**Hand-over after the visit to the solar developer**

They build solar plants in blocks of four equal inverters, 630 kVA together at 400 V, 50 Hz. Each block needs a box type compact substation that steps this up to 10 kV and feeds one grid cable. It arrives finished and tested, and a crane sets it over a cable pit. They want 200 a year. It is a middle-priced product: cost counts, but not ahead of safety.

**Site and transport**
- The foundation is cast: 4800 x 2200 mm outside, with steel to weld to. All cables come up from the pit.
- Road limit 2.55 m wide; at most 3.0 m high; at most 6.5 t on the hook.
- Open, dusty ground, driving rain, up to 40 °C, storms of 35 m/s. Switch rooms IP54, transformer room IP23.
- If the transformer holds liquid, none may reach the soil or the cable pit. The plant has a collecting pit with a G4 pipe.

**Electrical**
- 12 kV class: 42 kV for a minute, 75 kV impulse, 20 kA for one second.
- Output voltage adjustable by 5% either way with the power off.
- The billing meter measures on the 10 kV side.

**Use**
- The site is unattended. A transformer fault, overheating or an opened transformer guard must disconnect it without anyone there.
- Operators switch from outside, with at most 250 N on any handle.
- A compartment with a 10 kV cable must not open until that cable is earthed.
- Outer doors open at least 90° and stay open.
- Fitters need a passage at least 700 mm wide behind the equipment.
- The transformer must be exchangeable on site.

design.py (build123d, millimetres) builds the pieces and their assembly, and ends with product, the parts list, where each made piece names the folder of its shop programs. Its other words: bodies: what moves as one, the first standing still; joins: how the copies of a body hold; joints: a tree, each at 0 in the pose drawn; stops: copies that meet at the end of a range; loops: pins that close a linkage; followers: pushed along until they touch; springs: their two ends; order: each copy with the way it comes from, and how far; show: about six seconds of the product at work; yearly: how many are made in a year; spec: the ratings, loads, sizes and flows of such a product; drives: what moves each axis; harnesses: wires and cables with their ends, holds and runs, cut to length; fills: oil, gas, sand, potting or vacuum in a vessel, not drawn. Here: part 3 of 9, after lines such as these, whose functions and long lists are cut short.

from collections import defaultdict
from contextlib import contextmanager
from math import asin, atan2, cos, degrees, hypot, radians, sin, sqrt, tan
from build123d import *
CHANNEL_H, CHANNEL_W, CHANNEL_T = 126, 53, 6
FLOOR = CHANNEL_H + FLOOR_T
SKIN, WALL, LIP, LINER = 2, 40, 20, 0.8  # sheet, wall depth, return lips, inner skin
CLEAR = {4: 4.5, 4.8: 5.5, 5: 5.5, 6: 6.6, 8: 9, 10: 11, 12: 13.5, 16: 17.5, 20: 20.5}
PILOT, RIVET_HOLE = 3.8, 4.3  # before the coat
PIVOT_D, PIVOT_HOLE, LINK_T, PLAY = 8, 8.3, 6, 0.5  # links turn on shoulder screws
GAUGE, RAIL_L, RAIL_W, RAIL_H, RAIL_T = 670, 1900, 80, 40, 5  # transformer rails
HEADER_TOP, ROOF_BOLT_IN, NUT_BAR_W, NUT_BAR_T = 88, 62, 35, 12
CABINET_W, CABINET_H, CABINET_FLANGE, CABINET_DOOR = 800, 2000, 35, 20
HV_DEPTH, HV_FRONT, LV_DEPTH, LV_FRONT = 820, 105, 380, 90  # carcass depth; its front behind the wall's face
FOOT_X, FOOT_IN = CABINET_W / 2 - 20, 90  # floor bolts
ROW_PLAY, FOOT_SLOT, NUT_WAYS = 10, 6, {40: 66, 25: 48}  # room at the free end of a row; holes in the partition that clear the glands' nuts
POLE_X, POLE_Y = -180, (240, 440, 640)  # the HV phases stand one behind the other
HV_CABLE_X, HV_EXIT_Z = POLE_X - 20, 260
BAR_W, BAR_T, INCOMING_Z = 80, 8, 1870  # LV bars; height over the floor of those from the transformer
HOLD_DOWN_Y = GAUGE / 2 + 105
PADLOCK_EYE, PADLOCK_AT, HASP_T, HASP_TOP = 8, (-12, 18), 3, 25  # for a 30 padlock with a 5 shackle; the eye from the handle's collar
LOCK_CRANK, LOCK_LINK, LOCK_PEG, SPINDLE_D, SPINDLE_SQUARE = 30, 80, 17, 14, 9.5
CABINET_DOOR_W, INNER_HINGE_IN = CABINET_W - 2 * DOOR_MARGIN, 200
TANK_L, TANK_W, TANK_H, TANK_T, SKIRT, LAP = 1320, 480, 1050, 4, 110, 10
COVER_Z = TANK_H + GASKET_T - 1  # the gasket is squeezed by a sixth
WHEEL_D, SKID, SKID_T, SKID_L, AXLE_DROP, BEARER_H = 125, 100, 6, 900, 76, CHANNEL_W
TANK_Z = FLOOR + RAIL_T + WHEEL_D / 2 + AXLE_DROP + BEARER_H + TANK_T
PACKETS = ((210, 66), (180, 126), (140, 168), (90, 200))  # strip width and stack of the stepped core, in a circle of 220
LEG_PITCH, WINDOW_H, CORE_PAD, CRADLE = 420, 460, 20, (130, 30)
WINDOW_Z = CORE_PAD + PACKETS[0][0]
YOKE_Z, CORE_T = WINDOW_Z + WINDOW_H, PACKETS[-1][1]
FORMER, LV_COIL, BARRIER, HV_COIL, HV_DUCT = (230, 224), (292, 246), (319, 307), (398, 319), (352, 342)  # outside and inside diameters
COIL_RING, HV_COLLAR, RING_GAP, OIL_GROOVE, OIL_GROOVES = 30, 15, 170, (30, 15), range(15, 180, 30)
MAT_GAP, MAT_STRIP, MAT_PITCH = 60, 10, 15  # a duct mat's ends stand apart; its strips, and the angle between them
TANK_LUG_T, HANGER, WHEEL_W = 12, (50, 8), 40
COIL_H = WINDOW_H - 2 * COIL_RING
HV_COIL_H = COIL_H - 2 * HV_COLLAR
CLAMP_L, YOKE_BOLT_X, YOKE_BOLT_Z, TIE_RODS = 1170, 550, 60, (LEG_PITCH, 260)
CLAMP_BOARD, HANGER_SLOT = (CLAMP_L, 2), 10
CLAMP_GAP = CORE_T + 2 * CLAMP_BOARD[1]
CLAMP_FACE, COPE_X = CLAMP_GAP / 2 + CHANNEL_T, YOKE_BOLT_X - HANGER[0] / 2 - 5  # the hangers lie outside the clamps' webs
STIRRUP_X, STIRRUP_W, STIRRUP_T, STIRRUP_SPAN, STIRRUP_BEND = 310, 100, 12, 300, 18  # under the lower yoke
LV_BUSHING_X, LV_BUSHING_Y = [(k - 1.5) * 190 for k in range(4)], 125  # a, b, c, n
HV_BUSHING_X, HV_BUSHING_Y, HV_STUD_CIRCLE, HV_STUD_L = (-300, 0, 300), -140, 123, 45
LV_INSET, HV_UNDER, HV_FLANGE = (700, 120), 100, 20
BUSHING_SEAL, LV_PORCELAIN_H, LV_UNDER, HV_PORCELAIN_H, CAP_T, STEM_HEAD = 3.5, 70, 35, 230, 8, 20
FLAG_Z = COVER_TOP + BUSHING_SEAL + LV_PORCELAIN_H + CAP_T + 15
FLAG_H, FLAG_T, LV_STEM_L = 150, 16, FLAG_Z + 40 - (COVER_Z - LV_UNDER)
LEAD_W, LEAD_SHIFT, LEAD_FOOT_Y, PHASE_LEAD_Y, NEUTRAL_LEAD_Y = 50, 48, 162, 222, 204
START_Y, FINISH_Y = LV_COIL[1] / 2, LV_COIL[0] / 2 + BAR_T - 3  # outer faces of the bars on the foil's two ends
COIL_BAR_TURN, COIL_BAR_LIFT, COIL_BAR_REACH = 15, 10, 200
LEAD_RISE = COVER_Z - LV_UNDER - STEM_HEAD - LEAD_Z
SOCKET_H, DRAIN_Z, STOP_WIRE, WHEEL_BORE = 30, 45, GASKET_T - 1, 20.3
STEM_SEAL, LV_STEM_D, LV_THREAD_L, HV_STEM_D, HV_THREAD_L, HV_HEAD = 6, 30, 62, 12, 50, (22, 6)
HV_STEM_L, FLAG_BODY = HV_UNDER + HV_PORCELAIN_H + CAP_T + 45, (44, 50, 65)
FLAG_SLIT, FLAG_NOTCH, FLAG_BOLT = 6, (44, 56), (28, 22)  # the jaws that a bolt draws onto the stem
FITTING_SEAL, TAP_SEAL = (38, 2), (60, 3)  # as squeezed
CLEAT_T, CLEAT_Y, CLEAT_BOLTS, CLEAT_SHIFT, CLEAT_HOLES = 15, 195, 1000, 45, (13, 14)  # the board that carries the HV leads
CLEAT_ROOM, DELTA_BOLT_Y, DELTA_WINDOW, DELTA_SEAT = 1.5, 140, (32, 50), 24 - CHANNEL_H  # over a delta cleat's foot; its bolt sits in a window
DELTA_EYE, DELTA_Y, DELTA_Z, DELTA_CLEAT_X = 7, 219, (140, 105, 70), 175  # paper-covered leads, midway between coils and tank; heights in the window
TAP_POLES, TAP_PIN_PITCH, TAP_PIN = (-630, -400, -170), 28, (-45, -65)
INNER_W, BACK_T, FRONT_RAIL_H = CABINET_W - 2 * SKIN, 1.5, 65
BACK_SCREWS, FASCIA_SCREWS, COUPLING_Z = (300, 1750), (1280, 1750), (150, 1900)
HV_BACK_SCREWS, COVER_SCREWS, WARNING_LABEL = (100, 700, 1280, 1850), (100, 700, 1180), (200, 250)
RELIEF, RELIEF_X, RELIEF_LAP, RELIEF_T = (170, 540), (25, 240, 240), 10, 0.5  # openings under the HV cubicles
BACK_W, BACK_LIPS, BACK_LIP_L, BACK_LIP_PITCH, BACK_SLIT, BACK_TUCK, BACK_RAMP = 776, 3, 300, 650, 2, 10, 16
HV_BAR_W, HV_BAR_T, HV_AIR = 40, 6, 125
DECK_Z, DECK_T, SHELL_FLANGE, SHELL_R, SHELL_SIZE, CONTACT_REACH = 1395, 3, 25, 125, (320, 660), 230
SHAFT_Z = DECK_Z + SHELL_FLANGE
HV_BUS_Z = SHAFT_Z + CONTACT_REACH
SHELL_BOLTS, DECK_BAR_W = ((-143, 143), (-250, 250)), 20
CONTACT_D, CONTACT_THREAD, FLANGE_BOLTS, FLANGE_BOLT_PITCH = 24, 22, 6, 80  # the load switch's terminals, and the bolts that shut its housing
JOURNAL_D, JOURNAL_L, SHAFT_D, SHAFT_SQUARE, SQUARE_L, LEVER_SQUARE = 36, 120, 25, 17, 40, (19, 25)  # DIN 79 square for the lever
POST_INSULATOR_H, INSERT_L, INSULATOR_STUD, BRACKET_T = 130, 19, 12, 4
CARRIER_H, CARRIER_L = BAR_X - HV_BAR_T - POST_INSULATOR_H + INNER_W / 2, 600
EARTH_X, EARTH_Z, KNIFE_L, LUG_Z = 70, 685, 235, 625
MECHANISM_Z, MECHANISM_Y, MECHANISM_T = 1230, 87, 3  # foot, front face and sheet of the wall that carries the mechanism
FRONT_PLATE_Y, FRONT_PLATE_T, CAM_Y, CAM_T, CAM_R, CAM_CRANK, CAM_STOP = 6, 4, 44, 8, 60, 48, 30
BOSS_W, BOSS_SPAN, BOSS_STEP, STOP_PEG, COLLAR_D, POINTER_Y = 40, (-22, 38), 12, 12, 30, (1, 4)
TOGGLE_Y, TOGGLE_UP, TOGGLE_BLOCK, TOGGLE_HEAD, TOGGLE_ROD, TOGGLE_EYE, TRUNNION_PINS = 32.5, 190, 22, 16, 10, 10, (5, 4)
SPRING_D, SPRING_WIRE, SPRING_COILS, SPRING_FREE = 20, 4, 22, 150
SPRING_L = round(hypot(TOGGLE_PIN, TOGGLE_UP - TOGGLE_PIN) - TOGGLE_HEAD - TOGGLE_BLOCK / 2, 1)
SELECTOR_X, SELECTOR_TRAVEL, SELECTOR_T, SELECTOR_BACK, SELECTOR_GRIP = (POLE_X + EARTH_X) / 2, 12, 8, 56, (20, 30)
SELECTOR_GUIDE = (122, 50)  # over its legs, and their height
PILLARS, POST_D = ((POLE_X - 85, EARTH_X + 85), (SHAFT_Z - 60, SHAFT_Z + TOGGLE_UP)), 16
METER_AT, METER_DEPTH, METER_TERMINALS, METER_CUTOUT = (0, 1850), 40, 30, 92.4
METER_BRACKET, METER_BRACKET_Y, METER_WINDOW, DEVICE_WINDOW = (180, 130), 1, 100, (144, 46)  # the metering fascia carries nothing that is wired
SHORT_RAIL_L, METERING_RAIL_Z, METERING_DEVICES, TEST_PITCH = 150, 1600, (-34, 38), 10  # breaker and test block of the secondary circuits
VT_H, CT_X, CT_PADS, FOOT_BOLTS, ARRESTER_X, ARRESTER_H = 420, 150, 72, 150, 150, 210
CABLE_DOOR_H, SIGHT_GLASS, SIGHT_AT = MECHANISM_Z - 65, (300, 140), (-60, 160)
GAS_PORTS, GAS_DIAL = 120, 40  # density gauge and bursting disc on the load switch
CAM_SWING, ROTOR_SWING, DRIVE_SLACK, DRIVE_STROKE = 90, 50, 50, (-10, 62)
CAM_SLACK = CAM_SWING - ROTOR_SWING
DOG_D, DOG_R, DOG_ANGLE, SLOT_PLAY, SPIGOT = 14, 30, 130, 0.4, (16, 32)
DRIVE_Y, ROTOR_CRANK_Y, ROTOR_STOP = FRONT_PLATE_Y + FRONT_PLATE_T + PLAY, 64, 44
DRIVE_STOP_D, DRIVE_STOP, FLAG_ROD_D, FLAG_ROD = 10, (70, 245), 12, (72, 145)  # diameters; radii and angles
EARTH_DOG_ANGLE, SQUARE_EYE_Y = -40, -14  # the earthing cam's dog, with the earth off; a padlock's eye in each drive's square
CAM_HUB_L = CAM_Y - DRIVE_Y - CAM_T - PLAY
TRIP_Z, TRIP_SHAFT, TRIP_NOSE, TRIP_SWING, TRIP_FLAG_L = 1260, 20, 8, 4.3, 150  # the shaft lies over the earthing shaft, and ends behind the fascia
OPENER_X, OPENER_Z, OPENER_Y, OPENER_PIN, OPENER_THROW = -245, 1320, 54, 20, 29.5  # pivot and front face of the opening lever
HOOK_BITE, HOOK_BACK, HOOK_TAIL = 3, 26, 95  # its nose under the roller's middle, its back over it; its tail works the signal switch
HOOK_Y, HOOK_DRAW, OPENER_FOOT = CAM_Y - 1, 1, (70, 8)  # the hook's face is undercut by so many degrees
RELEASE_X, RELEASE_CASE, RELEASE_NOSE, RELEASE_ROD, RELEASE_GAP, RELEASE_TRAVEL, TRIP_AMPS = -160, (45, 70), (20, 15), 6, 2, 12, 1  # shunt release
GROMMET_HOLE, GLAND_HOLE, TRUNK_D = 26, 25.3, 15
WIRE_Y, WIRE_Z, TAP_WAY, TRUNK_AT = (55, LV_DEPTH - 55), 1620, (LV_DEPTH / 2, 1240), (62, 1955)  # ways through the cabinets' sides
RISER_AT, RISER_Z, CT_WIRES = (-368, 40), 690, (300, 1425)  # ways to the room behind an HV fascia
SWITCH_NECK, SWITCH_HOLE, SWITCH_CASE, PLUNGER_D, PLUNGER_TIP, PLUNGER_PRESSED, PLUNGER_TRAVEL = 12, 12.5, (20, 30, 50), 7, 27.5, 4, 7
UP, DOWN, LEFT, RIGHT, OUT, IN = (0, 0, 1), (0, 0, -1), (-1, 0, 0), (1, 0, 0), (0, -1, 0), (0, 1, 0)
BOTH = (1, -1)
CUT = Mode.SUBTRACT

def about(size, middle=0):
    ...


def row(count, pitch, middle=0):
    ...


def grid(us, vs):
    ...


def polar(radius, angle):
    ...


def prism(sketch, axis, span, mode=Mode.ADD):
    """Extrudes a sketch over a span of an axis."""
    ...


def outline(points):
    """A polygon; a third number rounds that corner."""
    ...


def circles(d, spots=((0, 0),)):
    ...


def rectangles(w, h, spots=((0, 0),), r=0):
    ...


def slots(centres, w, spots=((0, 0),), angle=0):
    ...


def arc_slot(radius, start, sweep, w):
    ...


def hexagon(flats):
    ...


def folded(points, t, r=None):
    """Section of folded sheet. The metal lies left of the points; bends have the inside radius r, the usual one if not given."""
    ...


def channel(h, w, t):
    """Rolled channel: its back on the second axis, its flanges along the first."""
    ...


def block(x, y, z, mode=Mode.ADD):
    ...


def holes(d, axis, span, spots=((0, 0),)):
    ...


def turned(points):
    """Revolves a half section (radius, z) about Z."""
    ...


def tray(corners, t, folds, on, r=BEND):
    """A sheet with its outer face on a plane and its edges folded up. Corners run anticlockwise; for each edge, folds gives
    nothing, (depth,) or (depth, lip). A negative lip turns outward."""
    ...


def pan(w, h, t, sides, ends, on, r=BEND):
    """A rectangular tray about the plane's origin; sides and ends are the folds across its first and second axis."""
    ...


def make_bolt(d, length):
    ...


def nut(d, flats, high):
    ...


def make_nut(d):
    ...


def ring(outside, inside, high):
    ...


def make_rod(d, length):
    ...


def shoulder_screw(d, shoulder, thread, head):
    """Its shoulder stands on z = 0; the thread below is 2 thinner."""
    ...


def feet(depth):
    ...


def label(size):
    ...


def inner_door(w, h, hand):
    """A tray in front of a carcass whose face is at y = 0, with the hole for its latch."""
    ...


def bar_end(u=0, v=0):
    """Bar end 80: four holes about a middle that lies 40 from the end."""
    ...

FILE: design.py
def make_wheel():
    hub, rim = SKID / 2 - SKID_T - PLAY, WHEEL_D / 2
    half = [(WHEEL_BORE / 2, hub), (20, hub), (20, WHEEL_W / 2), (rim - 2, WHEEL_W / 2), (rim, WHEEL_W / 2 - 2)]
    with BuildPart() as p:
        turned(half + [(r, -z) for r, z in half[::-1]])
    return p.part


def make_hold_down():
    """From the axle bolt to the floor."""
    axle, foot = RAIL_T + WHEEL_D / 2, HOLD_DOWN_Y - (GAUGE + SKID) / 2
    with BuildPart() as p:
        prism(folded([(0, axle + 30), (0, 0), (foot + 22, 0)], SKID_T, 8), "X", about(60))
        holes(CLEAR[20], "Y", (0, SKID_T), [(0, axle)])
        holes(CLEAR[12], "Z", (0, SKID_T), [(0, foot)])
    return p.part


def make_core_pad():
    """Its groove takes the yoke's widest packet, on its board."""
    with BuildPart() as p:
        prism(rectangles(100, 300, r=5), "Z", (0, CORE_PAD + CRADLE[1]))
        block(about(100), about(CRADLE[0]), (CORE_PAD - CLAMP_BOARD[1], CORE_PAD + CRADLE[1]), CUT)
    return p.part


def stacked(strip):
    """Packets of strips, the widest in the middle; `strip` gives the outline for half a width."""
    with BuildPart() as p:
        for (_, inner), (width, stack) in zip([(0, 0), *PACKETS], PACKETS):
            for s in BOTH:
                prism(outline(strip(width / 2)), "Y", (s * inner / 2, s * stack / 2))
    return p.part


def make_outer_leg():
    return stacked(lambda half: [(-half, 0), (half, -2 * half), (half, WINDOW_H + 2 * half), (-half, WINDOW_H)])


def make_middle_leg():
    return stacked(lambda half: [(-half, 0), (0, -half), (half, 0), (half, WINDOW_H), (0, WINDOW_H + half), (-half, WINDOW_H)])


def make_core_yoke():
    return stacked(lambda half: [(half - LEG_PITCH, 0), (-half, 0), (0, half), (half, 0), (LEG_PITCH - half, 0),
                                 (LEG_PITCH + half, 2 * half), (-LEG_PITCH - half, 2 * half)])


def make_yoke_clamp():
    with BuildPart() as p:
        prism(channel(CHANNEL_H, CHANNEL_W, CHANNEL_T), "X", about(CLAMP_L))
        for s in BOTH:  # copes for the hangers
            block((s * COPE_X, s * CLAMP_L), (CHANNEL_T, CHANNEL_W), (CHANNEL_H / 2, CHANNEL_H), CUT)
        holes(CLEAR[16], "Y", (0, CHANNEL_T), grid(about(2 * YOKE_BOLT_X), [YOKE_BOLT_Z]))
        holes(CLEAR[16], "Z", (0, CHANNEL_T), grid(about(TIE_RODS[0]), [(TIE_RODS[1] - CLAMP_GAP) / 2]))
        holes(6, "Z", (CHANNEL_H - CHANNEL_T, CHANNEL_H), grid(about(CLEAT_BOLTS), [(TIE_RODS[1] - CLAMP_GAP) / 2]))
        holes(6, "Z", (CHANNEL_H - CHANNEL_T, CHANNEL_H), grid(about(2 * DELTA_CLEAT_X), [DELTA_BOLT_Y - CLAMP_GAP / 2]))
    return p.part


def make_clamp_board():
    """Insulates a clamp, or the stirrups, from the core, which is earthed by its one bond alone."""
    with BuildPart() as p:
        prism(rectangles(CLAMP_BOARD[0], CHANNEL_H, [(0, CHANNEL_H / 2)], 5), "Y", (-CLAMP_BOARD[1], 0))
        holes(CLEAR[16], "Y", (-CLAMP_BOARD[1], 0), grid(about(2 * YOKE_BOLT_X), [YOKE_BOLT_Z]))
    return p.part


def make_yoke_stirrup():
    """Welded to the lower clamps once their bolts are tight, and painted with them and the core's edges. It carries the core when this is lifted by the cover."""
    (near, far), low, top = about(STIRRUP_SPAN), CORE_PAD - CLAMP_BOARD[1] - STIRRUP_T, WINDOW_Z - CHANNEL_H
    with BuildPart() as p:
        prism(folded([(near, top), (near, low), (far, low), (far, top)], STIRRUP_T, STIRRUP_BEND), "X", about(STIRRUP_W))
    return p.part


CLEAT_X = [about(2 * CLEAT_SHIFT, x) for x in row(3, LEG_PITCH)]  # at each coil: its line lead, its taps


def make_lead_cleat():
    """Keeps the HV leads midway between the yoke clamp and the tank."""
    with BuildPart() as p:
        prism(rectangles(CLEAT_BOLTS + 40, 104, [(0, 32 - CLEAT_Y)], 6), "Z", (0, CLEAT_T))
        holes(CLEAR[6], "Z", (0, CLEAT_T), grid(about(CLEAT_BOLTS), [-TIE_RODS[1] / 2]))
        for d, xs in zip(CLEAT_HOLES, zip(*CLEAT_X)):
            holes(d, "Z", (0, CLEAT_T), grid(xs, [-CLEAT_Y]))
    return p.part


def make_delta_cleat():
    """Its foot is bolted on the lower clamp's bottom flange, against the web. It holds the delta leads 15 clear of the coils and of the tank."""
    root, inner, outer, top = -CLAMP_FACE, -CLAMP_GAP / 2 - CHANNEL_W - 8, -DELTA_Y - 11, DELTA_Z[0] + 25
    with BuildPart() as p:
        prism(outline([(root, CHANNEL_T - CHANNEL_H, 4), (root, -CHANNEL_T - CLEAT_ROOM, 4), (inner, -CHANNEL_T - CLEAT_ROOM, 5), (outer + 30, top, 6), (outer, top, 6),
                       (outer, CHANNEL_T - CHANNEL_H, 30)]), "X", about(CLEAT_T))
        holes(DELTA_EYE, "X", about(CLEAT_T), grid([-DELTA_Y], DELTA_Z))
        prism(rectangles(*DELTA_WINDOW, [(-DELTA_BOLT_Y, DELTA_SEAT + DELTA_WINDOW[1] / 2)], 4), "X", about(CLEAT_T), CUT)
        holes(CLEAR[6], "Z", (-CHANNEL_H, DELTA_SEAT), [(0, -DELTA_BOLT_Y)])
    return p.part


def make_core_hanger():
    """Slotted: it is set to the tank's measured depth, so that the core stands on its pads as the cover lands on its stop."""
    with BuildPart() as p:
        block(about(HANGER[0]), (-HANGER[1], 0), (-35, COVER_Z - YOKE_Z - YOKE_BOLT_Z))
        prism(slots(HANGER_SLOT, CLEAR[16], angle=90), "Y", (-HANGER[1], 0), CUT)
    return p.part


def make_coil_former():
    return ring(*FORMER, COIL_H)


def make_lv_winding():
    """Its first turn lies flat over the start bar, its last under the finish bar."""
    with BuildPart() as p:
        prism(circles(LV_COIL[0]) - circles(LV_COIL[1]), "Z", (0, COIL_H))
        for turn, y in ((-COIL_BAR_TURN, START_Y), (COIL_BAR_TURN, FINISH_Y)):
            prism(Rot(Z=turn) * rectangles(LEAD_W, BAR_T, [(0, y - BAR_T / 2)]), "Z", (0, COIL_H), CUT)
    return p.part


def coil_bar(y):
    """Lies along the whole width of the foil's end, and turns outward clear above the other turns."""
    knee = COIL_H + COIL_BAR_LIFT
    with BuildPart() as p:
        prism(folded([(y, 0), (y, knee), (COIL_BAR_REACH, knee)], BAR_T, COIL_BAR_LIFT), "X", about(LEAD_W))
    return p.part


def make_start_bar():
    return coil_bar(START_Y)


def make_finish_bar():
    return coil_bar(FINISH_Y)


def make_duct_mat(outside, inside, high):
    """Strips on paper, wrapped in as the coil is wound; oil rises between them. It is open toward Y."""
    strips = 360 // MAT_PITCH - 2
    with BuildPart() as p:
        with BuildSketch():
            Circle(inside / 2 + 0.5)
            with PolarLocations(outside / 2, strips, 90 + 1.5 * MAT_PITCH, strips * MAT_PITCH):
                Rectangle(outside - inside + 2, MAT_STRIP)
            Circle(outside / 2, mode=Mode.INTERSECT)
            Circle(inside / 2, mode=CUT)
            Rectangle(MAT_GAP, outside, align=(Align.CENTER, Align.MIN), mode=CUT)
        extrude(amount=high)
    return p.part


def make_coil_barrier():
    return ring(*BARRIER, COIL_H)


def make_hv_winding():
    """An oil duct parts its inner three layers from the outer six; the wire crosses it on the side of the taps."""
    with BuildPart() as p:
        prism(circles(HV_COIL[0]) - circles(HV_COIL[1]), "Z", (0, HV_COIL_H))
        crossing = rectangles(MAT_GAP - MAT_STRIP, HV_DUCT[0], [(0, -HV_DUCT[0] / 2)])
        prism(circles(HV_DUCT[0]) - circles(HV_DUCT[1]) - crossing, "Z", (0, HV_COIL_H), CUT)
    return p.part


def make_coil_ring():
    """Presses the LV winding with its face on z = 0 and the HV winding with its collar. Its grooves open the ducts; the LV bars pass its gap."""
    with BuildPart() as p:
        prism(circles(HV_COIL[0]) - circles(FORMER[1]), "Z", (-HV_COLLAR, COIL_RING))
        holes(BARRIER[0] + 3, "Z", (-HV_COLLAR, 0))
        block(about(RING_GAP), (0, HV_COIL[0]), (-HV_COLLAR, COIL_RING), CUT)
        for angle in OIL_GROOVES:
            prism(Rot(Z=angle) * rectangles(2 * HV_COIL[0], OIL_GROOVE[0]), "Z", (-HV_COLLAR, OIL_GROOVE[1]), CUT)
    return p.part


def lv_lead(y, shape, stem):
    """Laps a coil's bar, rises outside the clamp, and turns in under its bushing's stem."""
    with BuildPart() as p:
        prism(folded([(LEAD_FOOT_Y, 0), (y, 0), (y, LEAD_RISE), (LV_BUSHING_Y - 22, LEAD_RISE)], BAR_T, 10), "X", about(TANK_L))
        prism(outline(shape), "Y", (0, y), Mode.INTERSECT)
        holes(CLEAR[12], "Z", (LEAD_RISE - BAR_T, LEAD_RISE), [(stem, LV_BUSHING_Y)])
    return p.part


def phase_lead(k):
    foot, stem = row(3, LEG_PITCH)[k] - LEAD_SHIFT, LV_BUSHING_X[k]
    middle = [(foot, 0), (foot, 50), (stem, LEAD_RISE - 50), (stem, LEAD_RISE)]
    knee = round(LEAD_W / 2 * tan(atan2(stem - foot, LEAD_RISE - 100) / 2))
    edges = [[(x + s * LEAD_W / 2, z - s * knee * (0 < z < LEAD_RISE)) for x, z in middle] for s in BOTH]
    return lv_lead(PHASE_LEAD_Y, edges[0] + edges[1][::-1], stem)


def make_lead_a():
    return phase_lead(0)


def make_lead_b():
    return phase_lead(1)


def make_lead_c():
    return phase_lead(2)


def make_star_bar():
    feet_at, stem, low = row(3, LEG_PITCH, LEAD_SHIFT), LV_BUSHING_X[3], 50
    comb = [corner for x in feet_at for a, b in [about(LEAD_W, x)] for corner in ((a, low), (a, 0), (b, 0), (b, low))][1:-1]
    (left, right), high = about(LEAD_W, stem), low + LEAD_W
    return lv_lead(NEUTRAL_LEAD_Y, [*comb, (comb[-1][0], high), (right, high), (right, LEAD_RISE), (left, LEAD_RISE), (left, high), (comb[0][0], high)], stem)


def seal_seat(stem, top, bore):
    """The recess in a porcelain's head, in which the cap squeezes the stem's seal by a sixth."""
    wall, floor = stem / 2 + STEM_SEAL + 2, top - STEM_SEAL + 1
    return (wall, top), (wall, floor), (bore, floor)


def make_lv_stem_seal():
    return ring(LV_STEM_D + 2 * STEM_SEAL, LV_STEM_D - 0.4, STEM_SEAL)


def make_hv_stem_seal():
    return ring(HV_STEM_D + 2 * STEM_SEAL, HV_STEM_D - 0.4, STEM_SEAL)


def make_lv_porcelain():  # bushing 1/1250
    with BuildPart() as p:
        turned([(16, -22), (27, -22), (27, 0), (45, 0), (45, 14, 3), (35, 20, 4), (35, 36, 4), (52, 36, 3), (52, 46, 3), (32, 58, 4),
                (30, LV_PORCELAIN_H), *seal_seat(LV_STEM_D, LV_PORCELAIN_H, 16)])
    return p.part


def make_lv_under_porcelain():
    with BuildPart() as p:
        turned([(28.5, 0), (42, 0), (42, 8 - LV_UNDER, 4), (32, -LV_UNDER), (16, -LV_UNDER), (16, -18), (28.5, -18)])
    return p.part


def make_lv_stem():  # M30 x 2
    r = LV_STEM_D / 2
    with BuildPart() as p:
        turned([(0, -STEM_HEAD), (25, -STEM_HEAD), (25, 0), (r, 0), (r, LV_STEM_L - 1.5), (r - 1.5, LV_STEM_L), (0, LV_STEM_L)])
        holes(12, "Z", (-STEM_HEAD, 30 - STEM_HEAD))
    return p.part


def bushing_cap(outside, stem):
    with BuildPart() as p:
        turned([(stem / 2 + 0.25, 0), (outside / 2, 0), (outside / 2, CAP_T - 3), (outside / 2 - 3, CAP_T), (stem / 2 + 0.25, CAP_T)])
    return p.part


def make_lv_cap():
    return bushing_cap(60, LV_STEM_D)


def make_hv_cap():
    return bushing_cap(50, HV_STEM_D)


def make_lv_bushing_gasket():
    return ring(88, 55, BUSHING_SEAL + 0.5)


def make_hv_bushing_gasket():
    return ring(102, 72.5, BUSHING_SEAL + 0.5)


def make_stem_nut():
    return nut(30, 46, 15)


def make_brass_nut():
    return make_nut(12)


def make_weld_stud():
    with BuildPart() as p:
        turned([(0, 0), (5, 0), (5, 3 - HV_STUD_L), (7, 3 - HV_STUD_L), (7, -HV_STUD_L), (0, -HV_STUD_L)])
    return p.part


def flag_outline():
    (_, wide, high), (near, far) = FLAG_BODY, about(BAR_W)
    return outline([(far, 0), (far, FLAG_H, 5), (near, FLAG_H, 5), (near, high + 5, 5), (-wide / 2, high - 15, 12), (-wide / 2, 0)])


def flag_blank():  # tapped for a bar end 80
    thick, _, high = FLAG_BODY
    with BuildPart() as p:
        prism(flag_outline(), "X", about(thick))
        for s in BOTH:
            block((s * FLAG_T / 2, s * thick), about(BAR_W), (high, FLAG_H), CUT)
        holes(LV_STEM_D, "Z", (0, 50))
        holes(12, "X", about(FLAG_T), bar_end(0, FLAG_H - BAR_W / 2))
        holes(10, "X", about(thick), [FLAG_BOLT])
    return p.part


def make_lv_flag():
    """Screwed on until its palm lines up, then clamped."""
    blank, thick, (low, high) = flag_blank(), FLAG_BODY[0], FLAG_NOTCH
    with BuildPart() as p:
        add(blank)
        prism(slots(BAR_W, high - low, [(BAR_W / 2, (low + high) / 2)]), "X", about(thick), CUT)
        block(about(FLAG_SLIT), (0, BAR_W), (0, low), CUT)
        holes(CLEAR[10], "X", (0, thick), [FLAG_BOLT])
    return p.part


def make_hv_porcelain():  # 12 kV, with the foot of bushing 24/250
    sheds = [corner for z in (85, 135, 185) for corner in ((36, z, 4), (66, z - 4, 3), (66, z + 5, 3), (36, z + 24, 6))]
    with BuildPart() as p:
        turned([(8, -HV_UNDER), (28, -HV_UNDER), (36, -40), (36, 0), (51, 0), (51, HV_FLANGE), (36, HV_FLANGE), *sheds,
                (32, HV_PORCELAIN_H, 4), *seal_seat(HV_STEM_D, HV_PORCELAIN_H, 8)])
    return p.part


def make_hv_stem():  # stud M12; the lead is brazed to its upset head
    with BuildPart() as p:
        prism(circles(HV_HEAD[0]), "Z", (-HV_HEAD[1], 0))
        prism(circles(HV_STEM_D), "Z", (0, HV_STEM_L))
    return p.part


def make_bushing_clamp():
    """Half of the ring that draws an HV bushing onto its gasket."""
    with BuildPart() as p:
        with BuildSketch():
            Circle(76)
            Circle(38, mode=CUT)
            with Locations((0, 1)):
                Rectangle(160, 80, align=(Align.CENTER, Align.MIN), mode=Mode.INTERSECT)
            with PolarLocations(HV_STUD_CIRCLE / 2, 2, 45, 180):
                Circle(CLEAR[10] / 2, mode=CUT)
        extrude(amount=6)
    return p.part


def make_tap_changer():
    """Off-circuit, three poles in a row under the cover; its head stands at the origin, on the nitrile gasket that comes with it."""
    seal, t = TAP_SEAL
    with BuildPart() as p:
        block((-760, 35), about(50), (-85, -45))
        prism(circles(8, grid([x for pole in TAP_POLES for x in row(6, TAP_PIN_PITCH, pole)], TAP_PIN[1:])), "Y", (TAP_PIN[0], 0))
        turned([(0, -45), (32, -45), (32, -t), (seal / 2, -t), (seal / 2, 0), (21, 0), (21, 30), (0, 30)])
        holes(14.1, "Z", (-70, 30))
    return p.part


def make_tap_spindle():
    with BuildPart() as p:
        prism(circles(14), "Z", (-70, 31))
        prism(rectangles(SPINDLE_SQUARE, SPINDLE_SQUARE), "Z", (31, 38.8))
        holes(6, "Z", (26, 39))
    return p.part


def make_tap_nut():
    return nut(42, 55, 12)


def make_tap_lever():
    with BuildPart() as p:
        prism(outline([(-70, -10, 8), (0, -16, 12), (40, 0, 2), (0, 16, 12), (-70, 10, 8)]), "Z", (0, 8))
        prism(rectangles(SPINDLE_SQUARE + 0.1, SPINDLE_SQUARE + 0.1), "Z", (0, 8), CUT)
    return p.part


def fitting_foot():
    """Its captive bonded seal lies on the socket's turned face."""
    seal, t = FITTING_SEAL
    prism(circles(30), "Z", (-20, 0))
    prism(circles(seal), "Z", (0, t))
    prism(hexagon(41), "Z", (t, 12))


def make_relief_valve():
    with BuildPart() as p:
        fitting_foot()
        turned([(0, 12), (24, 12), (24, 35), (40, 35), (40, 75, 10), (0, 75)])
        holes(22, "Z", (-20, 35))
    return p.part


def make_oil_gauge():
    with BuildPart() as p:
        fitting_foot()
        turned([(0, 12), (28, 12), (28, 150), (34, 150), (34, 175, 4), (0, 175)])
        prism(circles(44, [(0, 100)]), "X", (0, 34))  # its window faces the door
        holes(22, "Z", (-20, 150))
    return p.part


def make_oil_thermometer():
    with BuildPart() as p:
        fitting_foot()
        prism(circles(12), "Z", (-150, 60))
        prism(circles(100, [(0, 100)]), "X", about(40))
    return p.part


def make_drain_valve():
    with BuildPart() as p:
        fitting_foot()
        turned([(0, 12), (17, 12), (17, 22), (24, 28), (24, 56), (17, 62), (17, 70), (0, 70)])
        prism(hexagon(36), "Z", (70, 84))
        prism(rectangles(12, 12, [(0, 42)]), "X", (0, 40))
        holes(20, "Z", (-20, 30))
    return p.part


def make_flexible_link():
    """Unbolted from its flag and bent up, it frees the transformer."""
    length = FLOOR + INCOMING_Z - (TANK_Z + FLAG_Z + FLAG_H - BAR_W / 2)
    with BuildPart() as p:
        prism(folded([(0, -BAR_W / 2), (0, length / 2 - 70), (25, length / 2), (0, length / 2 + 70), (0, length + BAR_W / 2)], BAR_T, 40), "Y", about(BAR_W))
        holes(CLEAR[12], "X", (-BAR_T, 0), bar_end())
    return p.part


# ---------------------------------------------------------------- cabinets

def couplings(depth):
    return grid((60, depth - 60), COUPLING_Z)

def cabinet_side(depth):
    """A left side from its front lower corner; turned about Z it is a right one."""
    half, x = CABINET_H / 2, CABINET_W / 2 - FOOT_X
    pan(depth, CABINET_H, SKIN, (CABINET_FLANGE,), (CABINET_FLANGE,), Plane((0, depth / 2, half), x_dir=IN, z_dir=RIGHT))
    prism(slots(FOOT_SLOT, CLEAR[10] + 1, grid([x], (FOOT_IN, depth - FOOT_IN))), "Z", (0, SKIN), CUT)
    holes(PILOT, "Z", (CABINET_H - SKIN, CABINET_H), grid([x], (FOOT_IN, depth - FOOT_IN)))
    holes(PILOT, "Y", (0, depth), grid([x], sorted({*HV_BACK_SCREWS, *COVER_SCREWS, *FASCIA_SCREWS} if depth == HV_DEPTH else BACK_SCREWS)))


def make_hv_end_side():
    with BuildPart() as p:
        cabinet_side(HV_DEPTH)
        holes(GROMMET_HOLE, "X", (0, SKIN), [TRUNK_AT])
    return p.part


def make_hv_inner_side():
    with BuildPart() as p:
        cabinet_side(HV_DEPTH)
        prism(rectangles(HV_DEPTH - 70, 2 * HV_AIR + 20, [(HV_DEPTH / 2, HV_BUS_Z + HV_BAR_T / 2)], 30), "X", (0, SKIN), CUT)
        holes(CLEAR[10], "X", (0, SKIN), couplings(HV_DEPTH))
        holes(GROMMET_HOLE, "X", (0, SKIN), grid((TRUNK_AT[0], HV_DEPTH - TRUNK_AT[0]), TRUNK_AT[1:]))
    return p.part


def make_hv_cable_side():  # gland hole M40
    with BuildPart() as p:
        cabinet_side(HV_DEPTH)
        holes(40.3, "X", (0, SKIN), [(HV_DEPTH - y, HV_EXIT_Z) for y in POLE_Y])
    return p.part


def make_cabinet_rail():
    with BuildPart() as p:
        prism(folded([(LIP, FRONT_RAIL_H / 2), (0, FRONT_RAIL_H / 2), (0, -FRONT_RAIL_H / 2), (LIP, -FRONT_RAIL_H / 2)], SKIN), "X", about(INNER_W - 10))
    return p.part


def top_screws(depth):
    """In the outer cabinets, about the middle one. The HV top is screwed at all their corners."""
    spots = grid(about(2 * FOOT_X), (FOOT_IN, depth - FOOT_IN)) if depth == HV_DEPTH else feet(depth)
    return [(x + u, y) for x in about(2 * CABINET_W) for u, y in spots]


def row_top(depth):
    prism(rectangles(3 * CABINET_W - 4, depth - 4, [(0, depth / 2)], 3), "Z", (0, BACK_T))
    prism(slots(4, CLEAR[4.8], top_screws(depth)), "Z", (0, BACK_T), CUT)


def make_hv_top():
    """Shut: an arc vents downward."""
    with BuildPart() as p:
        row_top(HV_DEPTH)
    return p.part


def make_lv_top():
    """Its slots vent heat."""
    with BuildPart() as p:
        row_top(LV_DEPTH)
        prism(rectangles(120, 6, grid([u for x in row(3, CABINET_W) for u in row(4, 150, x)], row(4, 20, LV_DEPTH - 110))), "Z", (0, BACK_T), CUT)
    return p.part


def make_hv_back():
    """Screwed along both edges, so that it outlasts the relief plates."""
    with BuildPart() as p:
        prism(rectangles(CABINET_W - 4, CABINET_H - 2, [(0, CABINET_H / 2)], 3), "Y", (0, SKIN))
        holes(CLEAR[4.8], "Y", (0, SKIN), grid(about(2 * FOOT_X), HV_BACK_SCREWS))
    return p.part


def make_switch_back():
    sheet = make_hv_back()
    with BuildPart() as p:
        add(sheet)
        holes(GAS_DIAL + 3, "Y", (0, SKIN), [(POLE_X - GAS_PORTS / 2, SHAFT_Z)])
    return p.part


def make_relief_plate():
    """Bedded in sealant over its opening; an arc's pressure folds it through, into the cable pit."""
    with BuildPart() as p:
        prism(rectangles(*(size + 2 * RELIEF_LAP for size in RELIEF), r=10), "Z", (0, RELIEF_T))
    return p.part


def make_cabinet_back():
    """Joggled lips along one edge tuck behind a side's flange; screws hold the other edge."""
    flange, behind = CABINET_FLANGE - CABINET_W / 2, -SKIN - 0.2 - BACK_T
    knee, root, lips = flange + 10, flange + BACK_RAMP + 14, row(BACK_LIPS, BACK_LIP_PITCH, CABINET_H / 2)
    with BuildPart() as p:
        prism(rectangles(BACK_W, CABINET_H - 10, [(0, CABINET_H / 2)], 3), "Y", (0, BACK_T))
        for z in lips:
            block((-BACK_W / 2, root), (0, BACK_T), about(BACK_LIP_L + 2 * BACK_SLIT, z), CUT)
            prism(folded([(flange - BACK_TUCK, behind), (knee, behind), (knee + BACK_RAMP, 0), (root + 1, 0)], BACK_T), "Z", about(BACK_LIP_L, z))
        holes(CLEAR[4.8], "Y", (0, BACK_T), grid([FOOT_X], BACK_SCREWS))
    return p.part


# ---------------------------------------------------------------- HV cubicles

SHAFTS = grid((POLE_X, EARTH_X), [SHAFT_Z])
TRUNNIONS = grid((POLE_X, EARTH_X), [SHAFT_Z + TOGGLE_UP])
WALL_SPAN, LEDGE_SPAN = (MECHANISM_Y, MECHANISM_Y + MECHANISM_T), (MECHANISM_Z, MECHANISM_Z + MECHANISM_T)
SIGNAL_AT, RELEASE_AT = ((x, HOOK_Y + CAM_T / 2) for x in (EARTH_X + HOOK_TAIL, RELEASE_X))


def mechanism_wall():
    """Parts the low-voltage room behind the fascia from the HV rooms."""
    high, back = CABINET_H - 5 - MECHANISM_Z, WALL_SPAN[1]
    corners = [(-INNER_W / 2, 0), (INNER_W / 2, 0), (INNER_W / 2, high), (-INNER_W / 2, high)]
    tray(corners, MECHANISM_T, [(back - 5,), (25,), (), (25,)], Plane((0, back, MECHANISM_Z), x_dir=RIGHT, z_dir=OUT))
    prism(rectangles(80, 2 * (CABINET_H - COUPLING_Z[-1] + 15), grid(about(INNER_W), [MECHANISM_Z + high])), "Y", (0, back), CUT)
    holes(GROMMET_HOLE, "Z", LEDGE_SPAN, [RISER_AT])


def drive_holes():
    holes(SHAFT_D + 1, "Y", WALL_SPAN, SHAFTS)
    holes(12.2, "Y", WALL_SPAN, TRUNNIONS)
    block((EARTH_X + 10, EARTH_X + 72), (0, CAM_Y + 20), LEDGE_SPAN, CUT)  # the earthing link's way


def make_mechanism_wall():
    with BuildPart() as p:
        mechanism_wall()
        drive_holes()
    return p.part


def make_metering_wall():
    with BuildPart() as p:
        mechanism_wall()
        holes(GROMMET_HOLE, "Y", WALL_SPAN, [CT_WIRES])
    return p.part


def make_trip_wall():
    with BuildPart() as p:
        mechanism_wall()
        drive_holes()
        holes(TRIP_SHAFT + 0.2, "Y", WALL_SPAN, [(EARTH_X, TRIP_Z)])
        holes(SWITCH_HOLE, "Z", LEDGE_SPAN, [SIGNAL_AT])
        holes(CLEAR[RELEASE_NOSE[0]], "Z", LEDGE_SPAN, [RELEASE_AT])
    return p.part


def make_switch_deck():
    front = MECHANISM_Y + MECHANISM_T
    with BuildPart() as p:
        pan(INNER_W, HV_DEPTH - 5 - front, DECK_T, (30,), (30,), Plane((0, (HV_DEPTH - 5 + front) / 2, 0), x_dir=RIGHT, z_dir=DOWN))
        prism(rectangles(2 * SHELL_R + 2, SHELL_SIZE[1] - 38, [(POLE_X, POLE_Y[1])], 2), "Z", (-DECK_T, 0), CUT)
        holes(CLEAR[8], "Z", (-DECK_T, 0), [(POLE_X + x, POLE_Y[1] + y) for x, y in grid(*SHELL_BOLTS)])
    return p.part


def make_deck_nut_bar():
    """Stiffens the deck beside its opening and takes the switch's bolts."""
    with BuildPart() as p:
        prism(rectangles(DECK_BAR_W, 2 * (SHELL_BOLTS[1][1] + DECK_BAR_W)), "Z", (0, NUT_BAR_T))
        holes(8, "Z", (0, NUT_BAR_T), grid([0], SHELL_BOLTS[1]))
    return p.part


POLES = [y - POLE_Y[1] for y in POLE_Y]


def shed(root, tip, z, t):
    """Section of a cast rib that lengthens the creepage."""
    half = [(root, t / 2 + 1), (root + 2, t / 2 - 1), (tip - 1.5, 3), (tip, 1.5)]
    return [(r, z - v) for r, v in half] + [(r, z + v) for r, v in half[::-1]]


def make_load_switch():
    """Sealed for life and type-tested by its maker; the shaft lies along Y. Its density gauge is read from the aisle, through the cubicle's back."""
    back, top, r = SHELL_SIZE[1] / 2, CONTACT_REACH - 6, GAS_DIAL / 2
    ribs = [corner for z in (150, 174, 198) for corner in shed(25, 37, z, 12)]
    half = [(34, SHELL_R - 15), *ribs, (23, top), (CONTACT_D / 2, top), (CONTACT_D / 2, CONTACT_REACH), (0, CONTACT_REACH)]
    face, (gauge_x, disc_x) = HV_DEPTH + SKIN - POLE_Y[1] - back, about(GAS_PORTS)
    with BuildPart() as pole:
        turned(half + [(u, -z) for u, z in half[::-1]])
    with BuildPart() as gauge:
        turned([(0, 0), (9, 0), (9, 28), (r, 28, 2), (r, face), (r - 3, face), (r - 3, face - 1), (0, face - 1)])
        prism(hexagon(22), "Z", (0, 8))
    with BuildPart() as p:
        prism(circles(2 * SHELL_R), "Y", about(SHELL_SIZE[1] - 40))
        fillet(p.edges().filter_by(GeomType.CIRCLE), 12)
        prism(rectangles(*SHELL_SIZE, r=15), "Z", about(2 * SHELL_FLANGE))
        with Locations(*[(0, y, 0) for y in POLES]):
            add(pole.part)
        with Locations(*[(x, y, SHELL_FLANGE) for x, y in grid(SHELL_BOLTS[0], row(FLANGE_BOLTS, FLANGE_BOLT_PITCH))]):
            add(make_bolt(8, SHELL_FLANGE))
        with Locations(aim((gauge_x, back, 0), IN)):
            add(gauge.part)
        prism(circles(36, [(disc_x, 0)]), "Y", (back, back + 12))  # bursting disc
        holes(28, "Y", (back + 7, back + 12), [(disc_x, 0)])
        holes(JOURNAL_D + 0.2, "Y", (-back, JOURNAL_L + PLAY - back))
        for s in BOTH:
            holes(10, "Z", (s * (CONTACT_REACH - CONTACT_THREAD), s * CONTACT_REACH), grid([0], POLES))
        holes(CLEAR[8], "Z", about(2 * SHELL_FLANGE), grid(*SHELL_BOLTS))
    return p.part


def make_switch_rotor():
    """The load switch's shaft end, with the socket for its drive."""
    mouth = -SHELL_SIZE[1] / 2
    with BuildPart() as p:
        prism(circles(JOURNAL_D), "Y", (mouth, mouth + JOURNAL_L))
        prism(rectangles(SHAFT_SQUARE + 0.1, SHAFT_SQUARE + 0.1), "Y", (mouth, mouth + SQUARE_L + 2), CUT)
    return p.part


# Drive, cam and rotor of a load switch turn on one axis, and the cam's dog runs in a slot of each of the other two. The drive pushes the cam
# over dead centre and then meets its stop; the toggle throws the cam on, away from the hand. The rotor waits for the cam's first 40 degrees,
# so its contacts part 16 degrees after dead centre, and meet 24 degrees after it.

def lockable_drive(rear):
    """A padlock through its square keeps the lever off, in either position."""
    flats, out = LEVER_SQUARE
    prism(circles(SHAFT_D - 0.1), "Y", (-out, rear))
    prism(circles(COLLAR_D) - rectangles(flats, flats), "Y", (-out, POINTER_Y[1]), CUT)
    holes(PADLOCK_EYE, "X", about(flats), [(SQUARE_EYE_Y, 0)])


def make_switch_drive():
    """Its spigot runs in the switch's shaft."""
    (d, long), shoulder = SPIGOT, CAM_Y + CAM_T
    with BuildPart() as p:
        lockable_drive(shoulder)
        prism(circles(d - 0.1), "Y", (shoulder, shoulder + long))
    return p.part


def make_drive_plate():
    (reach, angle), through = DRIVE_STOP, (0, CAM_T)
    with BuildPart() as p:
        prism(circles(2 * (DOG_R + DOG_D)) & outline([(0, 0), polar(90, DOG_ANGLE - 27), polar(90, DOG_ANGLE + 30), polar(90, angle)]), "Y", through)
        prism(circles(SHAFT_D + 19) + slots(reach, 24, [polar(reach / 2, angle)], angle), "Y", through)
        prism(arc_slot(DOG_R, DOG_ANGLE, DRIVE_SLACK, DOG_D + SLOT_PLAY), "Y", through, CUT)
        holes(22, "Y", through, [polar(CAM_CRANK, 45 + DRIVE_SLACK)])  # room for the toggle screw's head
        holes(SHAFT_D, "Y", through)
        holes(DRIVE_STOP_D, "Y", through, [polar(reach, angle)])
    return p.part


def make_drive_stop():
    """Runs in a slot of the front plate, so that the hand can neither close the contacts nor hold them closed."""
    return make_rod(DRIVE_STOP_D, DRIVE_Y + CAM_T - FRONT_PLATE_Y + PLAY)


def make_cam_hub():
    """Takes the toggle's thrust, and backs the dog; greased."""
    through = (-CAM_HUB_L, 0)
    with BuildPart() as p:
        prism(slots(DOG_R - 6, SHAFT_D + 13, [polar(DOG_R / 2 - 3, DOG_ANGLE)], DOG_ANGLE), "Y", through)
        holes(SHAFT_D, "Y", through)
        holes(DOG_D, "Y", through, [polar(DOG_R, DOG_ANGLE)])
    return p.part


def make_cam_dog():
    return make_rod(DOG_D, ROTOR_CRANK_Y + CAM_T - DRIVE_Y - PLAY)


def make_rotor_crank():
    """Slots for the dog and for the peg that stops it; it carries the position rod and the trip's roller."""
    (reach, angle), through = FLAG_ROD, (0, CAM_T)
    with BuildPart() as p:
        prism(circles(2 * CAM_R) + slots(reach, 26, [polar(reach / 2, angle)], angle), "Y", through)
        prism(arc_slot(DOG_R, DOG_ANGLE, CAM_SLACK, DOG_D + SLOT_PLAY), "Y", through, CUT)
        prism(arc_slot(ROTOR_STOP, 90 - ROTOR_SWING, ROTOR_SWING, DOG_D + SLOT_PLAY), "Y", through, CUT)
        holes(SHAFT_D, "Y", through)
        holes(FLAG_ROD_D, "Y", through, [polar(reach, angle)])
        holes(6, "Y", through, [polar(CAM_CRANK, 225)])
    return p.part


def make_position_rod():
    """Its end shows in the fascia where the contacts truly stand."""
    return make_rod(FLAG_ROD_D, ROTOR_CRANK_Y + CAM_T - POINTER_Y[0])


def make_switch_shaft():
    mouth, front = POLE_Y[1] - SHELL_SIZE[1] / 2, CAM_Y + CAM_T + PLAY
    with BuildPart() as p:
        prism(circles(SHAFT_D - 0.1), "Y", (front, mouth))
        prism(rectangles(SHAFT_SQUARE, SHAFT_SQUARE), "Y", (mouth, mouth + SQUARE_L))
        holes(SPIGOT[0], "Y", (front, front + SPIGOT[1] + 2))
    return p.part


def make_switch_boss():
    """The bearing of a switch's shaft; its peg stops the rotor."""
    with BuildPart() as p:
        block(about(BOSS_W), (ROTOR_CRANK_Y + CAM_T + PLAY, MECHANISM_Y), (BOSS_SPAN[0], ROTOR_STOP + DOG_D))
        prism(circles(DOG_D, [(0, ROTOR_STOP)]), "Y", (ROTOR_CRANK_Y - 2, MECHANISM_Y))
        holes(SHAFT_D, "Y", (CAM_Y, MECHANISM_Y))
    return p.part


# The earthing cam turns loose on its drive as well. The hand takes it to dead centre, where the knives are still over 100 from their tongues;
# the toggle's 13 J then throw them home, and the slot in the drive's plate keeps the hand from holding them back.

def make_earthing_drive():
    with BuildPart() as p:
        lockable_drive(MECHANISM_Y)
    return p.part


def make_earthing_plate():
    through = (0, CAM_T)
    with BuildPart() as p:
        prism(rectangles(70, 56, [(13, -8)], 15), "Y", through)
        prism(arc_slot(DOG_R, EARTH_DOG_ANGLE, DRIVE_SLACK, DOG_D + SLOT_PLAY), "Y", through, CUT)
        holes(SHAFT_D, "Y", through)
    return p.part


def make_earthing_hub():
    """Greased. Its dog passes the drive's plate and shows in the fascia where the knives truly stand."""
    half = BOSS_W / 2
    with BuildPart() as p:
        block((-half, DOG_R + 10), (-CAM_HUB_L, 0), about(BOSS_W))
        prism(circles(DOG_D, [(DOG_R, 0)]), "Y", (POINTER_Y[0] - CAM_Y, 0))
        holes(SHAFT_D, "Y", (-CAM_HUB_L, 0))
    return p.part


def make_shaft_boss():
    """The earthing drive's rear bearing; its peg stops the cam."""
    front = CAM_Y + CAM_T + PLAY
    with BuildPart() as p:
        block(about(BOSS_W), (front + BOSS_STEP, MECHANISM_Y), BOSS_SPAN)
        block(about(BOSS_W), (front, MECHANISM_Y), (0, BOSS_SPAN[1]))
        prism(circles(BOSS_W), "Y", (front, front + BOSS_STEP))
        prism(circles(STOP_PEG, [(0, CAM_STOP)]), "Y", (CAM_Y, MECHANISM_Y))
        holes(SHAFT_D, "Y", (CAM_Y, MECHANISM_Y))
    return p.part


def make_switch_cam():
    """Drawn open: the selector's notch, the stop's slot, and the holes for toggle, earthing link and dog."""
    with BuildPart() as p:
        with BuildSketch(Plane.XZ):
            Circle(CAM_R)
            Circle(SHAFT_D / 2, mode=CUT)
            with Locations((CAM_R, 0)):
                Rectangle(2 * SELECTOR_TRAVEL, SELECTOR_T + 2, mode=CUT)
            for d, radius, angle in ((TOGGLE_EYE - 2, CAM_CRANK, 135), (6, CAM_CRANK, 225), (DOG_D, DOG_R, DOG_ANGLE + CAM_SWING)):
                with Locations(polar(radius, angle)):
                    Circle(d / 2, mode=CUT)
        extrude(amount=CAM_T / 2, both=True)
        prism(arc_slot(CAM_STOP, 90, 90, STOP_PEG + 0.4), "Y", about(CAM_T), CUT)
    return p.part


def make_mechanism_pillar():
    length = MECHANISM_Y - FRONT_PLATE_Y - FRONT_PLATE_T
    with BuildPart() as p:
        prism(circles(POST_D), "Z", (0, length))
        holes(6, "Z", (length - 18, length))
    return p.part


def make_selector_guide():
    """Its forked legs stand close beside the cams, and end in slots of the front plate."""
    (left, right), high = about(SELECTOR_GUIDE[0]), SELECTOR_GUIDE[1]
    with BuildPart() as p:
        prism(folded([(right, FRONT_PLATE_Y), (right, MECHANISM_Y), (left, MECHANISM_Y), (left, FRONT_PLATE_Y)], BRACKET_T), "Z", about(high))
        block((left, right), (0, SELECTOR_BACK + PLAY), about(SELECTOR_T + PLAY), CUT)
    return p.part


def make_selector():
    """Long enough to lie in one cam's notch or the other's, never in neither. Its grip reaches through the fascia."""
    tip, front = (EARTH_X - POLE_X + SELECTOR_TRAVEL) / 2 - CAM_R - PLAY, FRONT_PLATE_Y + FRONT_PLATE_T + PLAY
    half = [(SELECTOR_GRIP[0] / 2, -SELECTOR_GRIP[1], 6), (SELECTOR_GRIP[0] / 2, front), (tip, front, 2), (tip, SELECTOR_BACK, 2)]
    with BuildPart() as p:
        prism(outline(half + [(-x, *rest) for x, *rest in half[::-1]]), "Z", about(SELECTOR_T))
    return p.part


def make_trunnion():
    front, rear = FRONT_PLATE_Y + FRONT_PLATE_T + PLAY - TOGGLE_Y, MECHANISM_Y - PLAY - TOGGLE_Y
    with BuildPart() as p:
        prism(rectangles(TOGGLE_BLOCK, TOGGLE_BLOCK), "Y", (front, rear))
        prism(circles(12), "Y", (front - TRUNNION_PINS[0], rear + TRUNNION_PINS[1]))
        holes(TOGGLE_ROD + 0.2, "Z", about(TOGGLE_BLOCK))
    return p.part


def make_toggle_rod():
    with BuildPart() as p:
        prism(circles(TOGGLE_BLOCK), "Z", (-10, TOGGLE_HEAD))
        prism(circles(TOGGLE_ROD), "Z", (0, TOGGLE_UP - 10))
        holes(TOGGLE_EYE + 0.1, "Y", about(TOGGLE_BLOCK))
    return p.part


def make_toggle_spring():
    return ring(SPRING_D, SPRING_D - 2 * SPRING_WIRE, SPRING_L)


def make_toggle_screw():
    return shoulder_screw(TOGGLE_EYE, 25, 13, (16, 7))


def selector_slot(room=0):
    return rectangles(SELECTOR_GRIP[0] + SELECTOR_TRAVEL + room, SELECTOR_T + 2 * PLAY + room, [(SELECTOR_X, SHAFT_Z)])


def position_window():
    return Pos(*SHAFTS[0]) * arc_slot(*FLAG_ROD, ROTOR_SWING, FLAG_ROD_D + 3)


def earthing_window():
    return Pos(*SHAFTS[1]) * arc_slot(DOG_R, EARTH_DOG_ANGLE, CAM_SWING, DOG_D + 2)


def make_mechanism_plate():
    (left, right), (_, high), through = *PILLARS, (0, FRONT_PLATE_T)
    with BuildPart() as p:
        prism(rectangles(right - left + 40, high - OPENER_Z + 50, [(SELECTOR_X, (OPENER_Z + high) / 2)], 10), "Y", through)
        prism(rectangles(170, 120, [(SELECTOR_X, SHAFT_Z + 110)], 15), "Y", through, CUT)
        holes(SHAFT_D + 0.3, "Y", through, [*SHAFTS, (OPENER_X, OPENER_Z)])
        (reach, angle), (first, last) = DRIVE_STOP, DRIVE_STROKE
        prism(Pos(*SHAFTS[0]) * arc_slot(reach, angle + first, last - first, DRIVE_STOP_D + SLOT_PLAY), "Y", through, CUT)
        for window in (position_window(), earthing_window()):
            prism(window, "Y", through, CUT)
        legs = grid(about(SELECTOR_GUIDE[0] - BRACKET_T, SELECTOR_X), [SHAFT_Z])
        prism(rectangles(BRACKET_T + 2 * PLAY, SELECTOR_GUIDE[1] + 0.4, legs), "Y", through, CUT)
        holes(12.2, "Y", through, TRUNNIONS)
        holes(CLEAR[6], "Y", through, grid(*PILLARS))
        prism(selector_slot(), "Y", through, CUT)
    return p.part


def fascia(window):
    prism(rectangles(CABINET_W - 4, CABINET_H - MECHANISM_Z - 4, [(0, (CABINET_H + MECHANISM_Z) / 2)], 3), "Y", (-SKIN, 0))
    prism(rectangles(window, window, [METER_AT]), "Y", (-SKIN, 0), CUT)
    holes(CLEAR[4.8], "Y", (-SKIN, 0), grid(about(2 * FOOT_X), FASCIA_SCREWS))


def switch_fascia():
    """The switch's position rod and the earthing cam's dog show in its curved windows."""
    fascia(METER_CUTOUT)  # cutout 96
    holes(SHAFT_D + 3, "Y", (-SKIN, 0), SHAFTS)
    for window in (selector_slot(2), position_window(), earthing_window()):
        prism(window, "Y", (-SKIN, 0), CUT)


def make_switch_fascia():
    with BuildPart() as p:
        switch_fascia()
    return p.part


def make_fuse_fascia():
    with BuildPart() as p:
        switch_fascia()
        holes(SHAFT_D + 3, "Y", (-SKIN, 0), [(OPENER_X, OPENER_Z)])
        prism(slots(30, 7, [(EARTH_X - TRIP_FLAG_L + 25, TRIP_Z + 4.5)]), "Y", (-SKIN, 0), CUT)  # the trip flag rises behind it
    return p.part


def make_metering_fascia():
    """The meter is read, and the breaker and the test block's links are worked, through its windows."""
    with BuildPart() as p:
        fascia(METER_WINDOW)
        prism(rectangles(*DEVICE_WINDOW, [(0, METERING_RAIL_Z)], 2), "Y", (-SKIN, 0), CUT)
    return p.part


def make_meter_bracket():
    (left, right), front = about(METER_BRACKET[0]), METER_BRACKET_Y
    with BuildPart() as p:
        prism(folded([(left, MECHANISM_Y), (left, front), (right, front), (right, MECHANISM_Y)], SKIN), "Z", about(METER_BRACKET[1]))
        prism(rectangles(METER_CUTOUT, METER_CUTOUT), "Y", (front, front + SKIN), CUT)  # cutout 96
    return p.part


def make_metering_cover():
    """Comes off only with a tool, once both load switches are open and earthed."""
    with BuildPart() as p:
        prism(rectangles(CABINET_W - 4, MECHANISM_Z - 4, [(0, MECHANISM_Z / 2)], 3), "Y", (-SKIN, 0))
        holes(CLEAR[4.8], "Y", (-SKIN, 0), grid(about(2 * FOOT_X), COVER_SCREWS))
    return p.part


def make_warning_label():
    return label(WARNING_LABEL)


def panel_instrument():  # meter 96
    with BuildPart() as p:
        prism(rectangles(96, 96, r=3), "Y", (-8, 0))
        prism(rectangles(76, 56, [(0, 8)], 2), "Y", (-8, -7), CUT)
        prism(circles(8, grid(row(4, 18), [-34])), "Y", (-9, -8))
        prism(rectangles(91.6, 91.6), "Y", (0, METER_DEPTH))
        prism(rectangles(80, METER_TERMINALS), "Y", (METER_DEPTH, METER_DEPTH + 18))
        prism(rectangles(3, 30, grid(about(90), [0])), "Y", (SKIN + 0.1, 20))  # spring catches
    return p.part


def make_live_indicator():
    return panel_instrument()


def make_power_meter():
    return panel_instrument()


def make_cable_door():
    with BuildPart() as p:
        inner_door(CABINET_DOOR_W, CABLE_DOOR_H, -1)
        prism(rectangles(*SIGHT_GLASS, [SIGHT_AT], 12), "Y", (-CABINET_DOOR, 0), CUT)
    return p.part


def make_sight_glass():
    with BuildPart() as p:
        prism(rectangles(SIGHT_GLASS[0] + 30, SIGHT_GLASS[1] + 30, r=5), "Y", (0, 6))
    return p.part


CARRIER_HOLES = [y + off for y in POLES for off in row(3, FOOT_BOLTS / 2)]


def make_carrier_bar():
    """Carries three insulators, arresters or instrument transformers."""
    with BuildPart() as p:
        block(about(CARRIER_H), about(CARRIER_L), (0, CARRIER_H))
        holes(10, "Z", (CARRIER_H - 25, CARRIER_H), grid([0], CARRIER_HOLES))
    return p.part
